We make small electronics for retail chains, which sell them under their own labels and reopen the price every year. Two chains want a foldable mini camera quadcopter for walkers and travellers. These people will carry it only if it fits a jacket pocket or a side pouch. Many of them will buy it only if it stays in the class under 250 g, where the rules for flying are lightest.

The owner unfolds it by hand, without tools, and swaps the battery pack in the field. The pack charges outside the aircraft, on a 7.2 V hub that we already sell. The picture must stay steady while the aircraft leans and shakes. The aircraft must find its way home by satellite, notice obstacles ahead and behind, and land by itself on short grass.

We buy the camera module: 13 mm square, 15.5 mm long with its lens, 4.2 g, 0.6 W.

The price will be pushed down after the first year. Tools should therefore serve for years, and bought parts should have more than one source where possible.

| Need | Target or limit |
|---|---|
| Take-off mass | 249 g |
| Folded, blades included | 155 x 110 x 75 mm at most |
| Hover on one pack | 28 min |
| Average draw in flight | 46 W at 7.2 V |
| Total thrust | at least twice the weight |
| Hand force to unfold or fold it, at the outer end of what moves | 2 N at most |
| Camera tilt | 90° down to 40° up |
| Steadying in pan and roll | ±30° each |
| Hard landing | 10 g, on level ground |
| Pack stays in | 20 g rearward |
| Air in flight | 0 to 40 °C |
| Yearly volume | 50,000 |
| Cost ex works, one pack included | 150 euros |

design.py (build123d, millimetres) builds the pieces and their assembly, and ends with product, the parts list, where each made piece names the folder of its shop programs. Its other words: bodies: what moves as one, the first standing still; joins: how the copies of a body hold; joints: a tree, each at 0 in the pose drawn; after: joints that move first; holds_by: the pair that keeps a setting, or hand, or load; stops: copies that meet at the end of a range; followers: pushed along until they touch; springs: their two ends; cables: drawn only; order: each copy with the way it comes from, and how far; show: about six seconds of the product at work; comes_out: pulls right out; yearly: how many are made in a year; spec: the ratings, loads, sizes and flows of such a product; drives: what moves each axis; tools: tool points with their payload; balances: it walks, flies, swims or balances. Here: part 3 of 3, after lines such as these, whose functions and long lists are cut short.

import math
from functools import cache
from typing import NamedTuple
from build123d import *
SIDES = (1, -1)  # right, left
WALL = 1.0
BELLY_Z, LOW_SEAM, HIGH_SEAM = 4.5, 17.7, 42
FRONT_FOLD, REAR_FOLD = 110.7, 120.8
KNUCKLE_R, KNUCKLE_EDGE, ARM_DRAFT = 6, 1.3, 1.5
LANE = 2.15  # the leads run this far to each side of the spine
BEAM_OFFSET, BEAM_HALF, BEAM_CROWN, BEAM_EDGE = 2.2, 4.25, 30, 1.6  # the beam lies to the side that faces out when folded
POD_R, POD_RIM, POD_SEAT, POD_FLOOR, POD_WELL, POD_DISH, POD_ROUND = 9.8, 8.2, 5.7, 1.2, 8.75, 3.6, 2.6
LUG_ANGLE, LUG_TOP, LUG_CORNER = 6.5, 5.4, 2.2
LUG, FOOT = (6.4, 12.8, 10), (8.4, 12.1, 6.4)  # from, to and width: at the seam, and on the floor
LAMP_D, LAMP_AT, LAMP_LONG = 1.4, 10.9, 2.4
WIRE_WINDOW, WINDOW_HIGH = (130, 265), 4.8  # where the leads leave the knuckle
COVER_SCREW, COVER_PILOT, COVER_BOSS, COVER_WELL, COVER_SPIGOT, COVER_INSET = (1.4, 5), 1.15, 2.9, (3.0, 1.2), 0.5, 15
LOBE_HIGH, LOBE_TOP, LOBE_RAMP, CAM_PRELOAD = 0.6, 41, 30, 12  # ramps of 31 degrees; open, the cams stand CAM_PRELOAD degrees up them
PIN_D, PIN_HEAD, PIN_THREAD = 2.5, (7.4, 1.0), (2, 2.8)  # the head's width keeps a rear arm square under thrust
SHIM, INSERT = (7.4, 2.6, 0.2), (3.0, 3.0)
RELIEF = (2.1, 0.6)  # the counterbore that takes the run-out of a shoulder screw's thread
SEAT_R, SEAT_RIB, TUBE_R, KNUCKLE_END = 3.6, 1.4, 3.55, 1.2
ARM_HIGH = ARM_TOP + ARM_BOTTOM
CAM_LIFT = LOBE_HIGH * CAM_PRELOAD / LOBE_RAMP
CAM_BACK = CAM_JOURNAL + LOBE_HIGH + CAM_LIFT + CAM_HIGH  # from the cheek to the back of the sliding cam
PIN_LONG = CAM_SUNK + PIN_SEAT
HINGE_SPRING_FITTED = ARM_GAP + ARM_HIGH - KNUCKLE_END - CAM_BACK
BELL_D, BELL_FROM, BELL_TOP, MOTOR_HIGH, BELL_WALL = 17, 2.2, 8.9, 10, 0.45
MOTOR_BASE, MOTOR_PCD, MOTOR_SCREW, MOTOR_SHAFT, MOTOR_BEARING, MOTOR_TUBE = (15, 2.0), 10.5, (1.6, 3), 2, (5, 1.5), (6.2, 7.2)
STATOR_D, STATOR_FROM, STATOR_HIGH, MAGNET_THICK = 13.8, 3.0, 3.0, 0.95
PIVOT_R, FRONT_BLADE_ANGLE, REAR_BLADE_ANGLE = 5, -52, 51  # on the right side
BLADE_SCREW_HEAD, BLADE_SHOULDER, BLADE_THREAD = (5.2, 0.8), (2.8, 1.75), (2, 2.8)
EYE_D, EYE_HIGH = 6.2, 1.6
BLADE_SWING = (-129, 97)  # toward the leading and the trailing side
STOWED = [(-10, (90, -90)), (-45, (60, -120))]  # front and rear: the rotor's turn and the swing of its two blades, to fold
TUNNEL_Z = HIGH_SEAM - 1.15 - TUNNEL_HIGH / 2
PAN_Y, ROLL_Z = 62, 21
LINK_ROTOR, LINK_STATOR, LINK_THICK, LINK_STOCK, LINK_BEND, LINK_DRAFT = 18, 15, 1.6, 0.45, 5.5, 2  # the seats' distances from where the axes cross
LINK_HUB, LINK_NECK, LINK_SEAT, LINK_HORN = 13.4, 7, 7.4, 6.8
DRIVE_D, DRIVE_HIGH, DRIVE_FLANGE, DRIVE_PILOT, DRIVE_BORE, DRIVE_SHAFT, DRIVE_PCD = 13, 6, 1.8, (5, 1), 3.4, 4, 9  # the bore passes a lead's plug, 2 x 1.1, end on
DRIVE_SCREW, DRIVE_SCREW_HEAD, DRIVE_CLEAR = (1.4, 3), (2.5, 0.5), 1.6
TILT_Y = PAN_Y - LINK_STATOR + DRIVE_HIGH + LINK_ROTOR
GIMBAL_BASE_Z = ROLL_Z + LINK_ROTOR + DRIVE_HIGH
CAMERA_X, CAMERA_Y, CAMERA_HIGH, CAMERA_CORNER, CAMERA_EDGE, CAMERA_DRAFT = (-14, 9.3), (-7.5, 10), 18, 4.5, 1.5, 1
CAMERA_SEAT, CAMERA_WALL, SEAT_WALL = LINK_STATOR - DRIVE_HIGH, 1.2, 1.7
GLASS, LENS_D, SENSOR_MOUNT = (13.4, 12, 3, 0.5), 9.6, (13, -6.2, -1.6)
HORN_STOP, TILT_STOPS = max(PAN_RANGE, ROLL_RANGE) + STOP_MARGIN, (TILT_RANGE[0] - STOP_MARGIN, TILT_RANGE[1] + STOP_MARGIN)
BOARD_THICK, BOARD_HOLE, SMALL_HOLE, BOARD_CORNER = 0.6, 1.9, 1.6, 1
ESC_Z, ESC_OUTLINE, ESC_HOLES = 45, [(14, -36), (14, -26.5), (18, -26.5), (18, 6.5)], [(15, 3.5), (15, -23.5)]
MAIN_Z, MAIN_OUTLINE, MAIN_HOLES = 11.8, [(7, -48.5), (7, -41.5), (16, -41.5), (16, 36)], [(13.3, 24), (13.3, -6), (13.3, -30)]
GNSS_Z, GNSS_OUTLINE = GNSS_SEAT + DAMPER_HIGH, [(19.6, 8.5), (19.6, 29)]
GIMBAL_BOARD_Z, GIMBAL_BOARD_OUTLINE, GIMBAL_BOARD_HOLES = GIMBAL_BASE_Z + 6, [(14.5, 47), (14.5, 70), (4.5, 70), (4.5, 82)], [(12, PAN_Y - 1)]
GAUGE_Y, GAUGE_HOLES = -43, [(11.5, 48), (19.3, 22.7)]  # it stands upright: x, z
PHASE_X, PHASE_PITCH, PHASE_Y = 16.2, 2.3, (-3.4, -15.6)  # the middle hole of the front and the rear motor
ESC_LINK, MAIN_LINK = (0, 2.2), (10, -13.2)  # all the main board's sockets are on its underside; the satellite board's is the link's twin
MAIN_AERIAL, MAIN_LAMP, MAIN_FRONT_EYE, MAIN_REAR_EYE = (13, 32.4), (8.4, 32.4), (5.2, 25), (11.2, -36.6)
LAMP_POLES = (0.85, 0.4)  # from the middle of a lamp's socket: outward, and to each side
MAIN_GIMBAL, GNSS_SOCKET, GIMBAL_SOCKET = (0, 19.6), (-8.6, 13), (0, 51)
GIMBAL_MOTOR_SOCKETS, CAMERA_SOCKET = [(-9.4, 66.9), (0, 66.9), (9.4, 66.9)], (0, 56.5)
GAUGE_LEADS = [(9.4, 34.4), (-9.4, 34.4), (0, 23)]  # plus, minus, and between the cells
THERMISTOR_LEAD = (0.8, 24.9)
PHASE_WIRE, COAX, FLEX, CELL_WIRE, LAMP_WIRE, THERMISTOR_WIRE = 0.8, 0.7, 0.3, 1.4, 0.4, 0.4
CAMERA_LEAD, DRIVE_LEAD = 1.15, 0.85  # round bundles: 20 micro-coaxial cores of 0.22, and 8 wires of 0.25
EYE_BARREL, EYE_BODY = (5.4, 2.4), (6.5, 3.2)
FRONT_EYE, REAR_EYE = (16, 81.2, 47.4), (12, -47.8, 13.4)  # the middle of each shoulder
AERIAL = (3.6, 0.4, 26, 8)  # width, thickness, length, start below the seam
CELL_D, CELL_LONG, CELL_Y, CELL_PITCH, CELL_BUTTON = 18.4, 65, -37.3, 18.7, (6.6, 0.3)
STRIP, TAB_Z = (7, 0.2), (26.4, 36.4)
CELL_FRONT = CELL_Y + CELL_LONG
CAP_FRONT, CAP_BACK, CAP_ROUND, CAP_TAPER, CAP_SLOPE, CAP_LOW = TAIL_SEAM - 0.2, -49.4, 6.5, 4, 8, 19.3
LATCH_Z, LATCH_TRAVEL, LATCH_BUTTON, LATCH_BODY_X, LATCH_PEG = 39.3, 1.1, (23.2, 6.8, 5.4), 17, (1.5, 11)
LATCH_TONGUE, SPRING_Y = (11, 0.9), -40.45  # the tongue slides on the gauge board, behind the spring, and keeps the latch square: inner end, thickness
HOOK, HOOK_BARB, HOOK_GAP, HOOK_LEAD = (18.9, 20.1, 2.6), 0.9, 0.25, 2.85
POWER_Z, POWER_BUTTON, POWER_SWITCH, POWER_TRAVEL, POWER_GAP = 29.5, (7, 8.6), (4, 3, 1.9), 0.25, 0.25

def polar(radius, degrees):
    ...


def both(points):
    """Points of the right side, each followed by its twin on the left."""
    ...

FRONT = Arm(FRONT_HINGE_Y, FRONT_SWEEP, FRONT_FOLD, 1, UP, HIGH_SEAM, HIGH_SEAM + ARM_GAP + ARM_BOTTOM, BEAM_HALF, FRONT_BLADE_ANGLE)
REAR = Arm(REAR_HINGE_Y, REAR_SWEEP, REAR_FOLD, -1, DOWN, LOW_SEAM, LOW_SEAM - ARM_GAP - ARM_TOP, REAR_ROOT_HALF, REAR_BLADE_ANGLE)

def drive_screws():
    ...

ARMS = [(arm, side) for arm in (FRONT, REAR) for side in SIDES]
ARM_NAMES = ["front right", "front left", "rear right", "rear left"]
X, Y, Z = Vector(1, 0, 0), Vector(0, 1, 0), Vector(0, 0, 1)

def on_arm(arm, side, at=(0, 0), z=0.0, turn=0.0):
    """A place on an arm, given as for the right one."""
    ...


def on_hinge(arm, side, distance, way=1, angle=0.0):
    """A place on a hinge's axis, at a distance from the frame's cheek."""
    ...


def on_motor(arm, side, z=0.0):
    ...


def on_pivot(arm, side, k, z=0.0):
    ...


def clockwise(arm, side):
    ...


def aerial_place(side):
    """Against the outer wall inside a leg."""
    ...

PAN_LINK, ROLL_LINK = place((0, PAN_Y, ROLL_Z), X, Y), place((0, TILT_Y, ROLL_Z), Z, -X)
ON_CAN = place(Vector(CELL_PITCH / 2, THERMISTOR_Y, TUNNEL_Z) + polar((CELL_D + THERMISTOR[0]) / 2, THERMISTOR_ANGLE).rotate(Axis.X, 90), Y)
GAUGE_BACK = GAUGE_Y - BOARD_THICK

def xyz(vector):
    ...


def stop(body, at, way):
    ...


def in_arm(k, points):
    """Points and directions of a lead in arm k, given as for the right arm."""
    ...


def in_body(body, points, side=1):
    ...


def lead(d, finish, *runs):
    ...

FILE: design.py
def round_knuckle(arm, z):
    """Between the tube and the skirt, to the window."""
    radius = (TUBE_R + KNUCKLE_R - WALL) / 2
    return [(polar(radius, arm.hand * turn) + Z * z, polar(1, arm.hand * (turn + 90))) for turn in (50, 90, WIRE_WINDOW[0] + 5)]


def phase_lead(k, phase):
    """Folding draws 8 mm of it round the knuckle, out of a bight above the deck. The rear ones rise to it behind the tunnel's wall."""
    arm, side = ARMS[k]
    nest = 0.9 * phase
    z, lane, out = 0.7 + nest, arm.hand * (BEAM_OFFSET + LANE), polar(1, arm.lead_angle)
    coil = arm.motor + out * 5.4 + polar(0.9 * (phase - 1), arm.lead_angle + 90 * arm.hand)
    beam = [(coil + Z * (POD_SEAT + STATOR_FROM - 0.7), -Z), (coil + Z * (POD_SEAT - 0.3), -Z), ((arm.motor.X - 11.5, lane, z), -X), ((COVER_INSET - 2, lane, z), -X)]
    z += arm.seam_z
    hole, top = PHASE_Y[arm is REAR] + PHASE_PITCH * (phase - 1), ESC_Z + BOARD_THICK
    if arm is FRONT:
        bight = [((21.6, 18.4 + nest, 50), Z), ((21.4, 14.1, 52.8 + nest), -Y), ((21.6, 9.8 - nest, 50), -Z)]
        inside = [((21.6, 29, z), -Y), ((21.6, 24.5, z), -Y), *bight, ((21.4, 4.5, z + 1), (0, -1, 0.4)), ((19, hole + 3, top + 4.6 + 0.5 * phase), (-1, -1, 0))]
    else:
        bight = [((20.9, hole, top + 5.5), (-0.2, 0, 1)), ((17.2, hole, top + 8.8), -X), ((14, hole, top + 5.5), -Z)]
        inside = [((22, hole - 0.8, z + 5.5), (0, 0.3, 1)), ((22, hole, 21.5), Z), ((22, hole, HIGH_SEAM), Z), *bight]
    return lead(PHASE_WIRE, ("black rubber", "red rubber", "white rubber")[phase], in_arm(k, [*beam, *round_knuckle(arm, z - arm.seam_z)]), in_body("fuselage", [*inside, ((PHASE_X, hole, top), -Z)], side))


def tip_lead(k, start, z, d, end, finish):
    """From a front arm's aerial or lamp down to the main board and round its edge, with a bight for folding."""
    lane, (x, y), nest = BEAM_OFFSET - LANE, end, z - 3.3
    beam = [((FRONT.motor.X - 11, lane + 0.2, z - 2.5), -X), ((COVER_INSET - 1, lane, z - 2.2), -X), ((5.5, 3.6, z), (-1, 0.4, 0))]
    down = [((17.8, 32.8 + nest, HIGH_SEAM + 3.5), (-1, 0, -0.8)), ((13, 33.5 + nest, HIGH_SEAM - 6), -Z), ((21.3, y + nest, 27.5), -Z), ((18.5, y + nest, LOW_SEAM), -Z)]
    under = [((18.5, y + nest, MAIN_Z), -Z), ((16, y + nest, MAIN_Z - 2.4 - nest), -X), ((x, y, MAIN_Z), (-1, 0, 1))]
    return lead(d, finish, in_arm(k, [*start, *beam, *round_knuckle(FRONT, z)]), in_body("fuselage", [*down, *under], SIDES[k]))


def over_link(body, link, shift, through=True):
    """A lead out of the bore at a link's rotor hub and past its neck: on into the next bore, or to the rim of the stator that the link carries."""
    inner, outer, beside = LINK_ROTOR - LINK_THICK - 1.8, -LINK_STATOR - LINK_THICK - 2, shift - LINK_NECK / 2 - 1.8
    points = [((0.3, LINK_ROTOR + DRIVE_HIGH, shift), -Y), ((0.3, LINK_ROTOR + 0.1, shift), -Y), ((-3.2, inner, shift), (-1, 0, -0.3))]
    if through:
        points += [((-11, inner - 0.4, beside), (-1, -0.1, -0.2)), ((-16.5, 11.5, beside), (-1, -1, 0.2)), ((outer, 3.5, shift), (0, -1, 0.4)), ((0.1 - LINK_STATOR, 0, shift), X)]
    else:
        flange = DRIVE_FLANGE / 2 - LINK_STATOR
        points += [((-10.5, inner - 0.8, -3), (-1, -0.4, -0.5)), ((flange, 9.8, -4.4), (-0.2, -1, 0)), ((flange, 0.4 * DRIVE_D, -0.3 * DRIVE_D), (0, -1, 0.3))]
    return [stop(body, (link * Pos(at)).position, (link * Pos(way)).position - link.position) for at, way in points]


def round_main_board(x, y):
    """A flex down behind the chin, round the main board's front edge and back to its socket above the sink's web."""
    edge, low = MAIN_OUTLINE[-1][1], MAIN_Z - 1.5
    return [((x, edge + 1.2, 35), -Z), ((x, edge + 1.2, MAIN_Z + 0.5), -Z), ((x, edge - 1, low), -Y), ((x, y + 3, low), -Y), ((x, y, MAIN_Z), (0, -1, 1))]

def cables():
    lug = polar(1, LUG_ANGLE)
    aerial_start = [(FRONT.motor + lug * (LUG[1] - WALL - 0.7) - Z * AERIAL[3], Z), (FRONT.motor + lug * 7 + Z * 0.4, -lug)]
    lamp_start = lambda pole: [(FRONT.motor + lug * along + polar(pole * LAMP_POLES[1], LUG_ANGLE + 90) + Z * z, way) for along, z, way in ((LAMP_AT, LUG_TOP - LAMP_LONG, -Z), (8, 1.2, -lug))]
    lamp_end = lambda pole: (MAIN_LAMP[0] + LAMP_POLES[0], MAIN_LAMP[1] + pole * LAMP_POLES[1])
    x, y, z = FRONT_EYE
    front_eye = [((x, y - EYE_BODY[1], z), (0, -1, -0.6)), ((15, 70, 42), -Y), ((15, 50, 42), -Y), ((9.5, 40.5, 41), (-1, -1, -0.5)), *round_main_board(*MAIN_FRONT_EYE)]
    x, y, z = REAR_EYE
    service_loop = [((11.2, -39.5, 7), Y), ((10.6, -28, 6.6), Y), ((10.6, -26, 8.2), Z), ((10.6, -28, 9.8), -Y)]  # the belly stands 25 off while it is plugged in
    rear_eye = [((x, y + EYE_BODY[1], z - 2.2), (0, 1, -0.8)), *service_loop, ((*MAIN_REAR_EYE, MAIN_Z), (0, -1, 0.8))]
    flank = [((19.8, -1, 43.2), X), ((22, -1, 41), -Z), ((22, -5, LOW_SEAM), -Z), ((18.5, -11.5, 11), (-1, -0.8, -1)), ((14, MAIN_LINK[1], MAIN_Z - 2), -X), ((*MAIN_LINK, MAIN_Z), (-1, 0, 1))]
    link = [((*ESC_LINK, ESC_Z), (1, -0.2, -0.6)), ((12, -1, 43.2), X), *flank]
    gnss = [((-GNSS_SOCKET[0], GNSS_SOCKET[1], GNSS_Z), (0, -1, -0.8)), ((8, 5, 43.2), -Y), ((12, -1, 43.2), X), *flank]
    gimbal = [((*GIMBAL_SOCKET, GIMBAL_BOARD_Z), (0, -1, -0.4)), ((0, 41, 48), (0, -1, -0.4)), *round_main_board(*MAIN_GIMBAL)]
    beside = (CAMERA_LEAD + DRIVE_LEAD) / 2 + 0.05
    from_board = lambda x, y: in_body("fuselage", [((x, y, GIMBAL_BOARD_Z), (-x, PAN_Y - y, -2))])
    sensor_end = in_body("camera", [((CAMERA_SEAT - 0.5, TILT_Y, ROLL_Z), -X), ((5.4, TILT_Y + SENSOR_MOUNT[2], ROLL_Z + 2.8), (-0.3, -1, 1))])
    (x, z), (_, low) = GAUGE_LEADS[0], GAUGE_LEADS[2]
    groove = TUNNEL_Z - 6.5
    from_bead = lambda pole, x, z: [(ON_CAN.position + X * pole * 0.3, -Y), ((pole * x, CELL_Y, z - 0.3), -Y), ((pole * x, GAUGE_Y, z), -Y)]
    return [
        *(phase_lead(k, phase) for k in range(4) for phase in range(3)),
        *(tip_lead(k, aerial_start, 3.3, COAX, MAIN_AERIAL, "grey rubber") for k in range(2)),
        *(tip_lead(k, lamp_start(pole), z, LAMP_WIRE, lamp_end(pole * side), finish) for k, side in enumerate(SIDES) for z, pole, finish in ((3.9, 1, "red rubber"), (4.35, -1, "black rubber"))),
        *(lead(FLEX, "amber plastic", in_body("fuselage", run, side)) for run in (front_eye, rear_eye) for side in SIDES),
        *(lead(FLEX, "amber plastic", in_body("fuselage", run, side)) for run, side in ((link, 1), (gnss, -1), (gimbal, 1))),
        lead(DRIVE_LEAD, "black plastic", in_body("fuselage", [((*GIMBAL_MOTOR_SOCKETS[0], GIMBAL_BOARD_Z), (0, 1, -1)), ((-7.4, PAN_Y + 7.8, GIMBAL_BASE_Z + 1.5), (0.4, -0.2, -1)), ((-4.5, PAN_Y + 4.7, GIMBAL_BASE_Z - 1), (1, -1, 0))])),
        lead(DRIVE_LEAD, "black plastic", from_board(*GIMBAL_MOTOR_SOCKETS[1]), over_link("pan link", PAN_LINK, -beside, False)),
        lead(DRIVE_LEAD, "black plastic", from_board(*GIMBAL_MOTOR_SOCKETS[2]), over_link("pan link", PAN_LINK, beside), over_link("roll link", ROLL_LINK, beside, False)[1:]),
        lead(CAMERA_LEAD, "black plastic", from_board(*CAMERA_SOCKET), over_link("pan link", PAN_LINK, 0), over_link("roll link", ROLL_LINK, 0)[1:], sensor_end),
        *(lead(CELL_WIRE, finish, in_body("battery", [((x, CELL_Y - STRIP[1], z), -Y), ((x, GAUGE_Y, z), -Y)], side)) for side, finish in zip(SIDES, ("red rubber", "black rubber"))),
        lead(0.7, "white rubber", in_body("battery", [((0, CELL_FRONT, TUNNEL_Z - 3.2), (0, -0.5, -1)), ((0, CELL_FRONT - 6, groove), -Y), ((0, CELL_Y, groove - 0.3), -Y), ((0, GAUGE_Y, low), -Y)])),
        *(lead(THERMISTOR_WIRE, "black rubber", in_body("battery", from_bead(pole, *THERMISTOR_LEAD))) for pole in SIDES),
    ]


# ---------------------------------------------------------------- Product

WHITE, GREY, BLACK = "white plastic", "#4a4a4c plastic", "#2b2b2d plastic"
MOTOR = "brushless outrunner motor 1403, 2700 KV, 7.2 V, 3 A continuous and 5 A for 10 s, shaft 2 in two ball bearings"
GIMBAL_MOTOR = "brushless gimbal motor 13 x 6, hollow shaft 4 x 3.4, two ball bearings, Hall sensors, 6 mN m"
SWITCH = "tactile switch 4 x 3 x 1.9, surface mount, 1.6 N"
COVER_SCREW_ARMS = [k for k, (arm, _) in enumerate(ARMS) for _ in arm.screws]
STOP_COPIES = ["Long stop pin-1", "Long stop pin-2", "Short stop pin-1"]  # pan, roll and tilt
BLADE_COPIES = [[f"{'Clockwise' if clockwise(arm, side) else 'Anticlockwise'} blade-{2 * (arm is REAR) + n}" for n in (1, 2)] for arm, side in ARMS]


def copies(name, *numbers):
    return [f"{name}-{n}" for n in numbers]


def made(name, material, finish, **more):
    return {name: {"folder": name.lower().replace(" ", "_"), "material": material, "finish": finish, **more}}


def bought(name, what, material, finish, grams, **more):
    return {name: {"bought": what, "material": material, "finish": finish, "grams": grams, **more}}


def thread(male, d, pitch, at, start, end):
    return {"male": male, "d": d, "pitch": pitch, "from": xyz((*tuple(at)[:2], start)), "to": xyz((*tuple(at)[:2], end))}


def arm_parts(k):
    name, n = ARM_NAMES[k].capitalize(), k + 1
    return {"arm": f"{name} arm-1", "cover": f"{name} cover-1", "motor": [f"Motor base-{n}", f"Motor stator-{n}", *copies("Motor bearing", 2 * n - 1, 2 * n)], "motor screws": copies("Motor screw", 3 * n - 2, 3 * n - 1, 3 * n),
            "cover screws": [f"Cover screw-{i + 1}" for i, owner in enumerate(COVER_SCREW_ARMS) if owner == k], "blade screws": copies("Blade screw", 2 * n - 1, 2 * n), "tip": [f"Arm lamp-{n}", f"Leg aerial-{n}"] if k < 2 else []}


def arm_bodies(k):
    name, parts = ARM_NAMES[k], arm_parts(k)
    return {f"{name} arm": [parts["arm"], parts["cover"], *parts["motor"], *parts["motor screws"], *parts["cover screws"], *parts["tip"], f"Hinge spring-{k + 1}"], f"{name} cam": [f"Hinge cam-{k + 1}"],
            f"{name} rotor": [f"Motor bell-{k + 1}", *parts["blade screws"]], **{f"{name} blade {n + 1}": [blade] for n, blade in enumerate(BLADE_COPIES[k])}}


def cam_pair(k):
    return [f"Hinge cam-{k + 1}", f"Fixed cam-{k + 1}"]


def stowed(k, turns=0):
    """Both blades of a rotor swung back along their arm."""
    name, (arm, side) = ARM_NAMES[k], ARMS[k]
    turn, swings = STOWED[arm is REAR]
    return {f"{name} rotor": 360 * turns + turn, **{f"{name} blade {n + 1}": swing for n, swing in enumerate(swings[::side])}}


def arm_joints(k):
    name, (arm, side) = ARM_NAMES[k], ARMS[k]
    hinge, spin = xyz(on_hinge(arm, side, ARM_HIGH / 2).position), [0, 0, -1 if clockwise(arm, side) else 1]
    first = {**stowed(k), **({**stowed(k + 2), f"{ARM_NAMES[k + 2]} fold": REAR_FOLD} if arm is FRONT else {})}
    return [
        {"name": f"{name} fold", "type": "hinge", "on": "fuselage", "moves": f"{name} arm", "at": hinge, "axis": [0, 0, -arm.hand * side], "range": [0, arm.fold], "after": first, "holds_by": cam_pair(k)},
        {"name": f"{name} cam", "type": "slide", "on": f"{name} arm", "moves": f"{name} cam", "at": hinge, "axis": [0, 0, arm.way], "range": [round(-CAM_LIFT, 2), round(LOBE_HIGH - CAM_LIFT, 2)]},
        {"name": f"{name} rotor", "type": "hinge", "on": f"{name} arm", "moves": f"{name} rotor", "at": xyz(on_motor(arm, side, MOTOR_HIGH / 2).position), "axis": spin},
        *({"name": f"{name} blade {n + 1}", "type": "hinge", "on": f"{name} rotor", "moves": f"{name} blade {n + 1}", "at": xyz(on_pivot(arm, side, n, EYE_HIGH / 2).position), "axis": [0, 0, -spin[2]], "range": list(BLADE_SWING), "holds_by": "load"} for n in range(2)),
    ]


def put(what, way=None, travel=20, **more):
    return {"put": [what] if isinstance(what, str) else what, **({"from": xyz(way), "travel": travel} if way is not None else {}), **more}


def group(name, *steps):
    return {"group": name, "steps": list(steps)}


def arm_steps(k):
    """The pin goes into the arm first, and spring and cam are threaded on it; its tip then finds the frame."""
    name, parts, way, n = ARM_NAMES[k], arm_parts(k), Z * ARMS[k][0].way, k + 1
    if parts["tip"]:
        lean = (aerial_place(SIDES[k]) * Pos(-Z)).position - aerial_place(SIDES[k]).position
        closing = [put(parts["tip"][0], -Z), group(f"{name} leg", put(parts["cover"]), put(parts["tip"][1], lean, 40)), put(f"@{name} leg", -Z)]
    else:
        closing = [put(parts["cover"], -Z)]
    hinge = [group(f"{name} pin", put(f"Hinge pin-{n}"), put(f"Hinge shim-{n}", -way)), put(f"@{name} pin", way), put(f"Hinge spring-{n}", -way), put(f"Hinge cam-{n}", -way)]
    return [
        group(f"{name} arm", put(parts["arm"]), put([*parts["motor"], f"Motor bell-{n}"], Z), put(parts["motor screws"], -Z), *closing, put(parts["cover screws"], -Z), *hinge),
        *(put(copy, way) for copy in (f"Hinge insert-{n}", f"Fixed cam-{n}", f"@{name} arm")),
    ]


def gimbal_motor(n):
    return [f"Gimbal stator-{n}", f"Gimbal rotor-{n}"]


def every(joint, value):
    return {f"{name} {joint}": value for name in ARM_NAMES}


product = {
    "name": "Folding camera quadcopter, 249 g",
    "yearly": 50000,
    "pieces": {
        **{k: v for name in ("Frame", "Top shell", "Belly cover", "Battery case", "Battery cap", "Power button") for k, v in made(name, "PC-ABS", WHITE).items()},
        **{k: v for name in ARM_NAMES for part in ("arm", "cover") for k, v in made(f"{name.capitalize()} {part}", "PC-ABS", WHITE).items()},
        **made("Tail lens", "PC", BLACK),
        **made("Hinge cam", "stainless steel 420", "steel"),
        **made("Fixed cam", "stainless steel 420", "steel"),
        **made("Hinge pin", "cold-heading steel C10C", "zinc steel", threads=[thread(True, PIN_THREAD[0], 0.4, (0, 0), -PIN_LONG - 0.4, -PIN_LONG - PIN_THREAD[1])]),
        **made("Hinge spring", "spring steel", "steel"),
        **made("Clockwise blade", "PA6-GF30", GREY),
        **made("Anticlockwise blade", "PA6-GF30", GREY),
        **made("Blade screw", "cold-heading steel C10C", "blackened steel", threads=[thread(True, BLADE_THREAD[0], 0.4, (0, 0), -BLADE_SHOULDER[1] - 0.4, -BLADE_SHOULDER[1] - BLADE_THREAD[1])]),
        **made("Damper", "silicone", "black rubber"),
        **made("Gimbal base", "PC-ABS", BLACK),
        **made("Gimbal link", "aluminium A380", "dark grey paint"),
        **made("Camera housing", "PC-ABS", GREY),
        **made("Camera back", "PC-ABS", GREY),
        **{k: v for name in ("Motor board", "Main board", "Satellite board", "Gimbal board", "Gauge board") for k, v in made(name, "FR4", "#1c1c1c plastic").items()},
        **made("Heat sink", "aluminium 6063-T6", "black anodised"),
        **made("Battery latch", "acetal (POM)", WHITE),
        **made("Latch spring", "stainless steel 304", "steel"),
        **made("Cell cushion", "foam", "black foam"),
        **bought("Hinge insert", "knurled brass insert M2 x 3, counterbored", "brass", "brass", 0.1, threads=[thread(False, PIN_THREAD[0], 0.4, (0, 0), -RELIEF[1], -INSERT[1])]),
        "Body screw": {"bought": "TAPPING 1.6x5"},
        "Sink screw": {"bought": "TAPPING 1.6x6"},
        "Long screw": {"bought": "TAPPING 1.6x10"},
        "Cover screw": {"bought": "TAPPING 1.4x5"},
        "Small screw": {"bought": "TAPPING 1.4x4"},
        "Motor screw": {"bought": "ISO7045 M1.6x3"},
        "Long stop pin": {"bought": "ISO2338 1.5x10"},
        "Short stop pin": {"bought": "ISO2338 1.5x6"},
        **bought("Gimbal screw", "precision pan head screw M1.4 x 3, JCIS 10-70", "steel", "blackened steel", 0.05, threads=[thread(True, DRIVE_SCREW[0], 0.3, (0, 0), 0, -DRIVE_SCREW[1])]),
        **bought("Hinge shim", "PTFE shim washer 2.6 x 7.4 x 0.2", "PTFE", WHITE, 0.02),
        **bought("Motor base", MOTOR, "aluminium 7075", "black anodised", 0.8, threads=[thread(False, MOTOR_SCREW[0], 0.35, polar(MOTOR_PCD / 2, turn), 0, MOTOR_BASE[1]) for turn in (60, 180, 300)]),
        **bought("Motor stator", MOTOR, "copper on silicon steel", "#3a2a20 paint", 2.7),
        **bought("Motor bearing", MOTOR, "bearing steel", "steel", 0.15),
        **bought("Motor bell", MOTOR, "aluminium, steel and neodymium", "black anodised", 2.6, threads=[thread(False, BLADE_THREAD[0], 0.4, at, MOTOR_HIGH - RELIEF[1], BELL_TOP - 1.8) for at in both([(PIVOT_R, 0)])]),
        **bought("Gimbal stator", GIMBAL_MOTOR, "aluminium, steel and copper", "dark grey paint", 1.3, threads=[thread(False, DRIVE_SCREW[0], 0.3, at, 0, DRIVE_FLANGE) for at in drive_screws()]),
        **bought("Gimbal rotor", GIMBAL_MOTOR, "aluminium, steel and neodymium", "dark grey paint", 1.2, threads=[thread(False, DRIVE_SCREW[0], 0.3, at, DRIVE_HIGH, DRIVE_HIGH - DRIVE_FLANGE) for at in drive_screws()]),
        **bought("Camera module", "camera module 1/1.3 inch, 48 MP, f/1.85 lens, with inertial sensor, 0.6 W", "aluminium and glass", BLACK, 4.2),
        **bought("Camera pad", "thermal pad 10 x 10 x 1.5, 3 W/mK", "silicone", "#7fa8d0 rubber", 0.35),  # drawn as squeezed
        **bought("Camera glass", "cover glass 13.4 x 12 x 0.5, coated", "glass", "clear", 0.2),
        **bought("Obstacle camera", "camera module VGA, global shutter, 6.5 x 6.5, on a flex", "plastic and glass", BLACK, 0.3),
        **bought("Down camera", "optical flow camera module 6.5 x 6.5, 3.3 V", "plastic and glass", BLACK, 0.3),
        **bought("Range sensor", "infrared time-of-flight module 6.5 x 6.5, 3.3 V", "plastic and glass", "#40141a plastic", 0.3),
        **bought("Landing lamp", "white LED with collimator 6.5 x 6.5, 3 V 60 mA", "PC", "clear", 0.25),
        **bought("Arm lamp", "LED 1.4 on a twin lead, 2 V 10 mA", "epoxy", "clear", 0.02),
        **bought("Leg aerial", "printed strip aerial 2.4 GHz, 26 x 3.6, on a coaxial lead", "FR4", BLACK, 0.1),
        **bought("Patch aerial", "ceramic patch aerial 18 x 18 x 4, 1575 MHz", "ceramic", "#d9c3a0 plastic", 5.0),
        **bought("Processor", "video and flight processor with memory, 12 x 12 ball grid, 2.2 W", "epoxy and silicon", BLACK, 0.4),
        **bought("Thermal pad", "thermal pad 12 x 12 x 1.25, 3 W/mK", "silicone", "#7fa8d0 rubber", 0.4),  # drawn as squeezed
        **bought("Battery plug", "blade battery connector, 6 ways, plug, 15 A a blade", "LCP and copper", BLACK, 0.6),
        **bought("Battery socket", "blade battery connector, 6 ways, socket, 15 A a contact", "LCP and copper", BLACK, 0.6),
        **bought("Cell", "lithium-ion cell 18650, 3.6 V, 3000 mAh, 24 A", "steel can", "#5aa078 plastic", 43),
        **bought("Cell ring", "insulating ring 17.6 x 7.4, fish paper 0.3, self-adhesive", "card", "#3f6f5a paint", 0.06),
        **bought("Cell separator", "fish paper tape 8 x 0.3, self-adhesive, 62 long", "card", "#3f6f5a paint", 0.15),
        **bought("Cell thermistor", "NTC bead thermistor 10 k, B 3435, 1.6 x 4, on a twin lead", "epoxy", BLACK, 0.03),
        **bought("Series strip", "nickel welding strip 7 x 0.2 x 25.7", "nickel", "nickel", 0.3),
        **bought("Cell tab", "nickel welding tab 7 x 0.2 x 10", "nickel", "nickel", 0.12),
        **bought("Power switch", SWITCH, "plastic and steel", "steel", 0.04),
        **bought("Power switch stem", SWITCH, "plastic", BLACK, 0.01),
    },
    "bodies": {
        "fuselage": ["Frame-1"],
        **{name: parts for k in range(4) for name, parts in arm_bodies(k).items()},
        "pan link": ["Gimbal link-1", "Gimbal rotor-1", "Gimbal stator-2", "Long stop pin-2", *copies("Gimbal screw", 3, 4, 5, 6)],
        "roll link": ["Gimbal link-2", "Gimbal rotor-2", "Gimbal stator-3", "Short stop pin-1", *copies("Gimbal screw", 7, 8, 9, 10)],
        "camera": ["Camera housing-1", "Camera back-1", "Camera module-1", "Camera pad-1", "Camera glass-1", "Gimbal rotor-3", *copies("Gimbal screw", 11, 12)],
        "battery": ["Battery case-1", "Battery cap-1", *copies("Cell", 1, 2), *copies("Cell ring", 1, 2), "Cell separator-1", "Cell thermistor-1", "Series strip-1", *copies("Cell tab", 1, 2), "Cell cushion-1", "Gauge board-1", "Battery socket-1", "Power switch-1", *copies("Small screw", 3, 4, 5, 6), "Latch spring-1"],
        "right latch": ["Battery latch-1"],
        "left latch": ["Battery latch-2"],
        "power button": ["Power button-1"],
        "power switch": ["Power switch stem-1"],
    },
    # Blade, motor and gimbal screws and the hinge pins carry a nylon locking patch that isn't drawn
    "joins": [
        *([insert, "Frame-1", "press"] for insert in copies("Hinge insert", 1, 2, 3, 4)),  # melted in, and held by a knurl that isn't drawn
        *(join for k in range(2) for join in ([f"Arm lamp-{k + 1}", arm_parts(k)["arm"], "glue"], [f"Leg aerial-{k + 1}", arm_parts(k)["cover"], "glue"])),
        *([damper, holder, "snap"] for numbers, top in (((1, 2, 3, 4), "Gimbal base-1"), ((5, 6, 7, 8), "Satellite board-1")) for damper in copies("Damper", *numbers) for holder in ("Frame-1", top)),
        *([copy, "Top shell-1", "glue"] for copy in copies("Obstacle camera", 1, 2)),
        *([copy, "Belly cover-1", "glue"] for copy in (*copies("Obstacle camera", 3, 4), *copies("Tail lens", 1, 2))),
        *([copy, "Camera housing-1", "glue"] for copy in ("Camera module-1", "Camera glass-1", "Camera back-1")),
        ["Camera pad-1", "Camera back-1", "glue"],  # it clings by its own tack
        *([pin, holder, "glue"] for pin, holder in zip(STOP_COPIES, ("Gimbal base-1", *copies("Gimbal link", 1, 2)))),
        *([copy, "Main board-1", "solder"] for copy in ("Processor-1", "Down camera-1", "Range sensor-1", "Landing lamp-1")),
        ["Thermal pad-1", "Heat sink-1", "glue"],  # it clings by its own tack
        ["Patch aerial-1", "Satellite board-1", "solder"],
        ["Battery plug-1", "Motor board-1", "solder"],
        *([copy, "Gauge board-1", "solder"] for copy in ("Battery socket-1", "Power switch-1")),
        *(join for n in (1, 2) for join in ([f"Cell-{n}", "Series strip-1", "weld"], [f"Cell-{n}", f"Cell tab-{n}", "weld"], ["Cell cushion-1", f"Cell tab-{n}", "glue"])),
        *([f"Cell-{n}", other, "glue"] for n in (1, 2) for other in (f"Cell ring-{n}", "Cell separator-1", "Battery case-1")),  # the bead of silicone along each cell isn't drawn
        ["Cell thermistor-1", "Cell-1", "glue"],  # in a dab of heat-conducting silicone that isn't drawn
        ["Battery cap-1", "Battery case-1", "weld"],  # ultrasonic; the bead that melts isn't drawn
    ],
    "joints": [
        *(joint for k in range(4) for joint in arm_joints(k)),
        {"name": "pan", "type": "hinge", "on": "fuselage", "moves": "pan link", "at": [0, PAN_Y, GIMBAL_BASE_Z - DRIVE_HIGH / 2], "axis": [0, 0, 1], "range": [-HORN_STOP, HORN_STOP]},
        {"name": "roll", "type": "hinge", "on": "pan link", "moves": "roll link", "at": [0, PAN_Y - LINK_STATOR + DRIVE_HIGH / 2, ROLL_Z], "axis": [0, 1, 0], "range": [-HORN_STOP, HORN_STOP]},
        {"name": "tilt", "type": "hinge", "on": "roll link", "moves": "camera", "at": [LINK_STATOR - DRIVE_HIGH / 2, TILT_Y, ROLL_Z], "axis": [1, 0, 0], "range": list(TILT_STOPS)},
        {"name": "battery", "type": "slide", "on": "fuselage", "moves": "battery", "at": [0, 0, TUNNEL_Z], "axis": [0, -1, 0], "range": [0, 70], "comes_out": True, "after": {"right latch": LATCH_TRAVEL, "left latch": LATCH_TRAVEL}, "holds_by": ["Battery latch-1", "Frame-1"]},
        *({"name": f"{name} latch", "type": "slide", "on": "battery", "moves": f"{name} latch", "at": [side * HOOK[0], SPRING_Y, LATCH_Z], "axis": [-side, 0, 0], "range": [0, LATCH_TRAVEL]} for name, side in zip(("right", "left"), SIDES)),
        {"name": "power button", "type": "slide", "on": "battery", "moves": "power button", "at": [0, CAP_BACK, POWER_Z], "axis": [0, 1, 0], "range": [0, POWER_GAP + POWER_TRAVEL], "holds_by": "hand"},
        {"name": "power switch", "type": "slide", "on": "battery", "moves": "power switch", "at": [0, GAUGE_BACK - POWER_SWITCH[2], POWER_Z], "axis": [0, 1, 0], "range": [0, POWER_TRAVEL]},
    ],
    "stops": [
        *({"joint": f"{name} fold", "at": at, "between": [arm_parts(k)["arm"], "Top shell-1" if arm is FRONT else "Belly cover-1"]} for k, (name, (arm, _)) in enumerate(zip(ARM_NAMES, ARMS)) for at in (0, arm.fold)),
        *({"joint": joint, "at": side * HORN_STOP, "between": [f"Gimbal link-{k + 1}", STOP_COPIES[k]]} for k, joint in enumerate(("pan", "roll")) for side in SIDES),
        *({"joint": "tilt", "at": at, "between": ["Camera housing-1", STOP_COPIES[2]]} for at in TILT_STOPS),
    ],
    "followers": [
        *({"joint": f"{name} cam", "between": cam_pair(k), "toward": -1} for k, name in enumerate(ARM_NAMES)),
        {"joint": "power switch", "between": ["Power switch stem-1", "Power button-1"], "toward": -1},
    ],
    "springs": [
        *({"copy": f"Hinge spring-{k + 1}", "from": [f"{name} cam", xyz(on_hinge(*ARMS[k], CAM_BACK).position)], "to": [f"{name} arm", xyz(on_hinge(*ARMS[k], CAM_BACK + HINGE_SPRING_FITTED).position)]} for k, name in enumerate(ARM_NAMES)),
        {"copy": "Latch spring-1", "from": ["left latch", [-LATCH_BODY_X, SPRING_Y, LATCH_Z]], "to": ["right latch", [LATCH_BODY_X, SPRING_Y, LATCH_Z]]},
    ],
    # A rotor motor gives 3.5 mN m an ampere. Hover: 63 g of thrust at 8,400 rpm, 6 mN m. Full throttle on 7.2 V, in bursts: 160 g at 13,500 rpm, 16 mN m.
    # The rotors' wash cools the motors.
    "drives": [
        *({"joint": f"{name} rotor", "by": [f"Motor stator-{k + 1}", f"Motor bell-{k + 1}"], "rated": 0.01, "peak": 0.016, "speed": 81000} for k, name in enumerate(ARM_NAMES)),
        *({"joint": joint, "by": gimbal_motor(n + 1), "rated": 0.003, "peak": 0.006, "speed": 120} for n, joint in enumerate(("pan", "roll", "tilt"))),
    ],
    "tools": [{"on": "Camera housing-1", "at": [0, TILT_Y + CAMERA_Y[1], ROLL_Z], "payload_kg": 0}],
    "balances": True,
    # Rails: pack 7.2 V (8.4 full), 24 A, from the two cells through the gauge board's 30 A fuse, its switch in the plus line and the blade connector to the motor board;
    #   7.2 V, 1.5 A on from there by flex to the main board, and 0.6 A of it by flex to the gimbal board;
    #   3.3 V, 1 A, 1.8 V, 0.2 A and 0.9 V, 2.5 A from the main board's converters; 3.3 V, 0.3 A from the gimbal board's; 3.3 V, 20 mA from the gauge board's regulator.
    # The gauge reads and balances each cell, reads the current on its shunt and the cells' warmth on the thermistor, and opens the switch at 26 A for 2 s or 40 A at once.
    # Rotor motors, 5 A peak each: a controller and a bridge of six 35 A transistors each on the motor board, three leads through the arm;
    #   back-EMF stands for an encoder, and a controller that loses it takes its rotor for blocked and stops.
    # Gimbal motors, 0.3 A each, and their Hall sensors: a driver each on the gimbal board, a round lead each; roll and tilt through the hollow shafts.
    # Camera: a micro-coaxial bundle through all three shafts to the gimbal board, and four lanes on by flex to the processor. Its plug is threaded first, end on.
    # Obstacle cameras: a flex each, with one lane, to the processor. The processor writes to the memory, and sends by the radio or the USB-C socket.
    # Leg aerials (coaxial), arm lamps (twin lead) and the satellite board with the inertial sensor (flex): to the main board. The compass is on the gimbal board.
    # Down camera, range sensor, landing lamp and tail lamps sit on the main board. Each flex or bundle is drawn as one strand, without its plug
    # The pack is charged outside the aircraft, on its hub, through the blade socket; the USB-C socket carries data only.
    # There is no brake, fan or stop button: the power button has the gauge open the pack's switch, which cuts every drive.
    "cables": cables(),
    "order": [
        group(
            "aircraft",
            put("Frame-1"),
            *(step for k in range(4) for step in arm_steps(k)),
            group("motor board", put("Motor board-1"), put("Battery plug-1", Z)),
            put("@motor board", Z),
            put(copies("Body screw", 1, 2, 3, 4), Z),
            put(copies("Damper", *range(1, 9)), Z),
            group("satellite board", put("Satellite board-1"), put("Patch aerial-1", Z)),
            put("@satellite board", Z),
            group(
                "gimbal",
                put("Gimbal base-1"), put(STOP_COPIES[0], Z), put(gimbal_motor(1), -Z), put(copies("Gimbal screw", 1, 2), Z),
                group("pan link", put("Gimbal link-1"), put(STOP_COPIES[1], -Y)), put("@pan link", -Z), put(copies("Gimbal screw", 3, 4), -Z),
                put(gimbal_motor(2), Y), put(copies("Gimbal screw", 5, 6), -Y),
                group("roll link", put("Gimbal link-2"), put(STOP_COPIES[2], X)), put("@roll link", Y), put(copies("Gimbal screw", 7, 8), Y),
                group(
                    "camera",
                    put("Camera housing-1"), put(gimbal_motor(3), X), put(copies("Gimbal screw", 11, 12), -X, 30), put("Camera module-1", -Y),
                    group("camera back", put("Camera back-1"), put("Camera pad-1", Y)), put("@camera back", -Y), put("Camera glass-1", Y),
                ),
                {"put": ["@camera"], "path": [[-2, 0, 0], [0, 0, -30]]}, put(copies("Gimbal screw", 9, 10), X),
                put("Gimbal board-1", Z), put(copies("Small screw", 1, 2), Z),
            ),
            put("@gimbal", Z, 45),
            group("top shell", put("Top shell-1"), put(copies("Obstacle camera", 1, 2), -Y, 8)),
            put("@top shell", Z, 30),
            put([*copies("Body screw", 5, 6), *copies("Long screw", 1, 2)], -Z, 45),
            group("main board", put("Main board-1"), put(["Processor-1", "Down camera-1", "Range sensor-1", "Landing lamp-1"], -Z)),
            put("@main board", -Z),  # its leads are plugged in now, from below
            group("heat sink", put("Heat sink-1"), put("Thermal pad-1", Z)),
            put("@heat sink", -Z),
            put([*copies("Sink screw", 1, 2, 3, 4), *copies("Body screw", 7, 8)], -Z),
            group("belly", put("Belly cover-1"), put(copies("Obstacle camera", 3, 4), Y, 8), put(copies("Tail lens", 1, 2), Z)),
            put("@belly", -Z),
            put(copies("Body screw", 9, 10, 11, 12), -Z),
            put([blade for blades in BLADE_COPIES for blade in blades], Z),
            put(copies("Blade screw", *range(1, 9)), Z),
        ),
        group(
            "battery",
            put("Battery case-1"),
            group(
                "cells",
                put("Cell-1"), put("Cell separator-1", -X), put("Cell-2", -X), put("Cell ring-1", -Y), put("Cell ring-2", Y), put("Cell thermistor-1", -Z),
                put("Series strip-1", Y), put(copies("Cell tab", 1, 2), -Y), put("Cell cushion-1", -Y),
            ),
            put("@cells", -Y, 70),
            *({"put": [f"Battery latch-{n}"], "path": [[-side * LATCH_TRAVEL, 0, 0], [0, -10, 0]]} for n, side in zip((1, 2), SIDES)),
            put("Latch spring-1", -Y),
            group("gauge board", put("Gauge board-1"), put("Battery socket-1", Y), put(["Power switch-1", "Power switch stem-1"], -Y)),
            put("@gauge board", -Y),
            put(copies("Small screw", 3, 4, 5, 6), -Y),  # the cells' three leads and the thermistor's two are soldered now, from behind
            group("cap", put("Battery cap-1"), put("Power button-1", Y)),
            put("@cap", -Y),
        ),
        # The pack slides into the aircraft, and its hooks are pushed aside by their own ramps; listed the other way round
        put("@battery"),
        put("@aircraft", Y, 82, aside={f"Battery latch-{n}": [-side * LATCH_TRAVEL, 0, 0] for n, side in zip((1, 2), SIDES)}),
    ],
    "show": [
        {"move": {"power button": POWER_GAP + POWER_TRAVEL}, "seconds": 0.2},
        {"move": {"power button": 0, **every("rotor", 360), "pan": 30, "tilt": 20}, "seconds": 0.8},
        {"move": {**every("rotor", 1080), "pan": -30, "tilt": 0}, "seconds": 0.9, "steady": True},
        {"move": {**every("rotor", 1800), "pan": 0, "roll": 25}, "seconds": 0.9, "steady": True},
        {"move": {**every("rotor", 2520), "roll": -25}, "seconds": 0.9, "steady": True},
        {"move": {**every("rotor", 3240), "roll": 0, "tilt": -90}, "seconds": 0.9, "steady": True},
        {"move": {**{joint: value for k in range(4) for joint, value in stowed(k, 10).items()}, "tilt": 0}, "seconds": 0.9},
        *({"move": {f"{name} fold": arm.fold for name in names}, "seconds": 0.8} for arm, names in ((REAR, ARM_NAMES[2:]), (FRONT, ARM_NAMES[:2]))),
    ],
    "spec": {
        "grams": 249, "volts": 7.2, "watts": 46, "run_hours": 0.47,
        # full thrust; a landing at 10 g on a leg; the pack at 20 g against its hooks
        "loads": [
            *({"on": f"Motor base-{n}", "newtons": 1.6, "way": [0, 0, 1]} for n in (1, 3)),
            {"on": "Front right cover-1", "newtons": 6, "way": [0, 0, 1], "at": xyz(on_arm(FRONT, 1, FRONT.motor + polar(sum(FOOT[:2]) / 2, LUG_ANGLE), -FRONT.seam_z).position)},
            {"on": "Battery case-1", "newtons": 20, "way": [0, -1, 0]},
        ],
    },
}
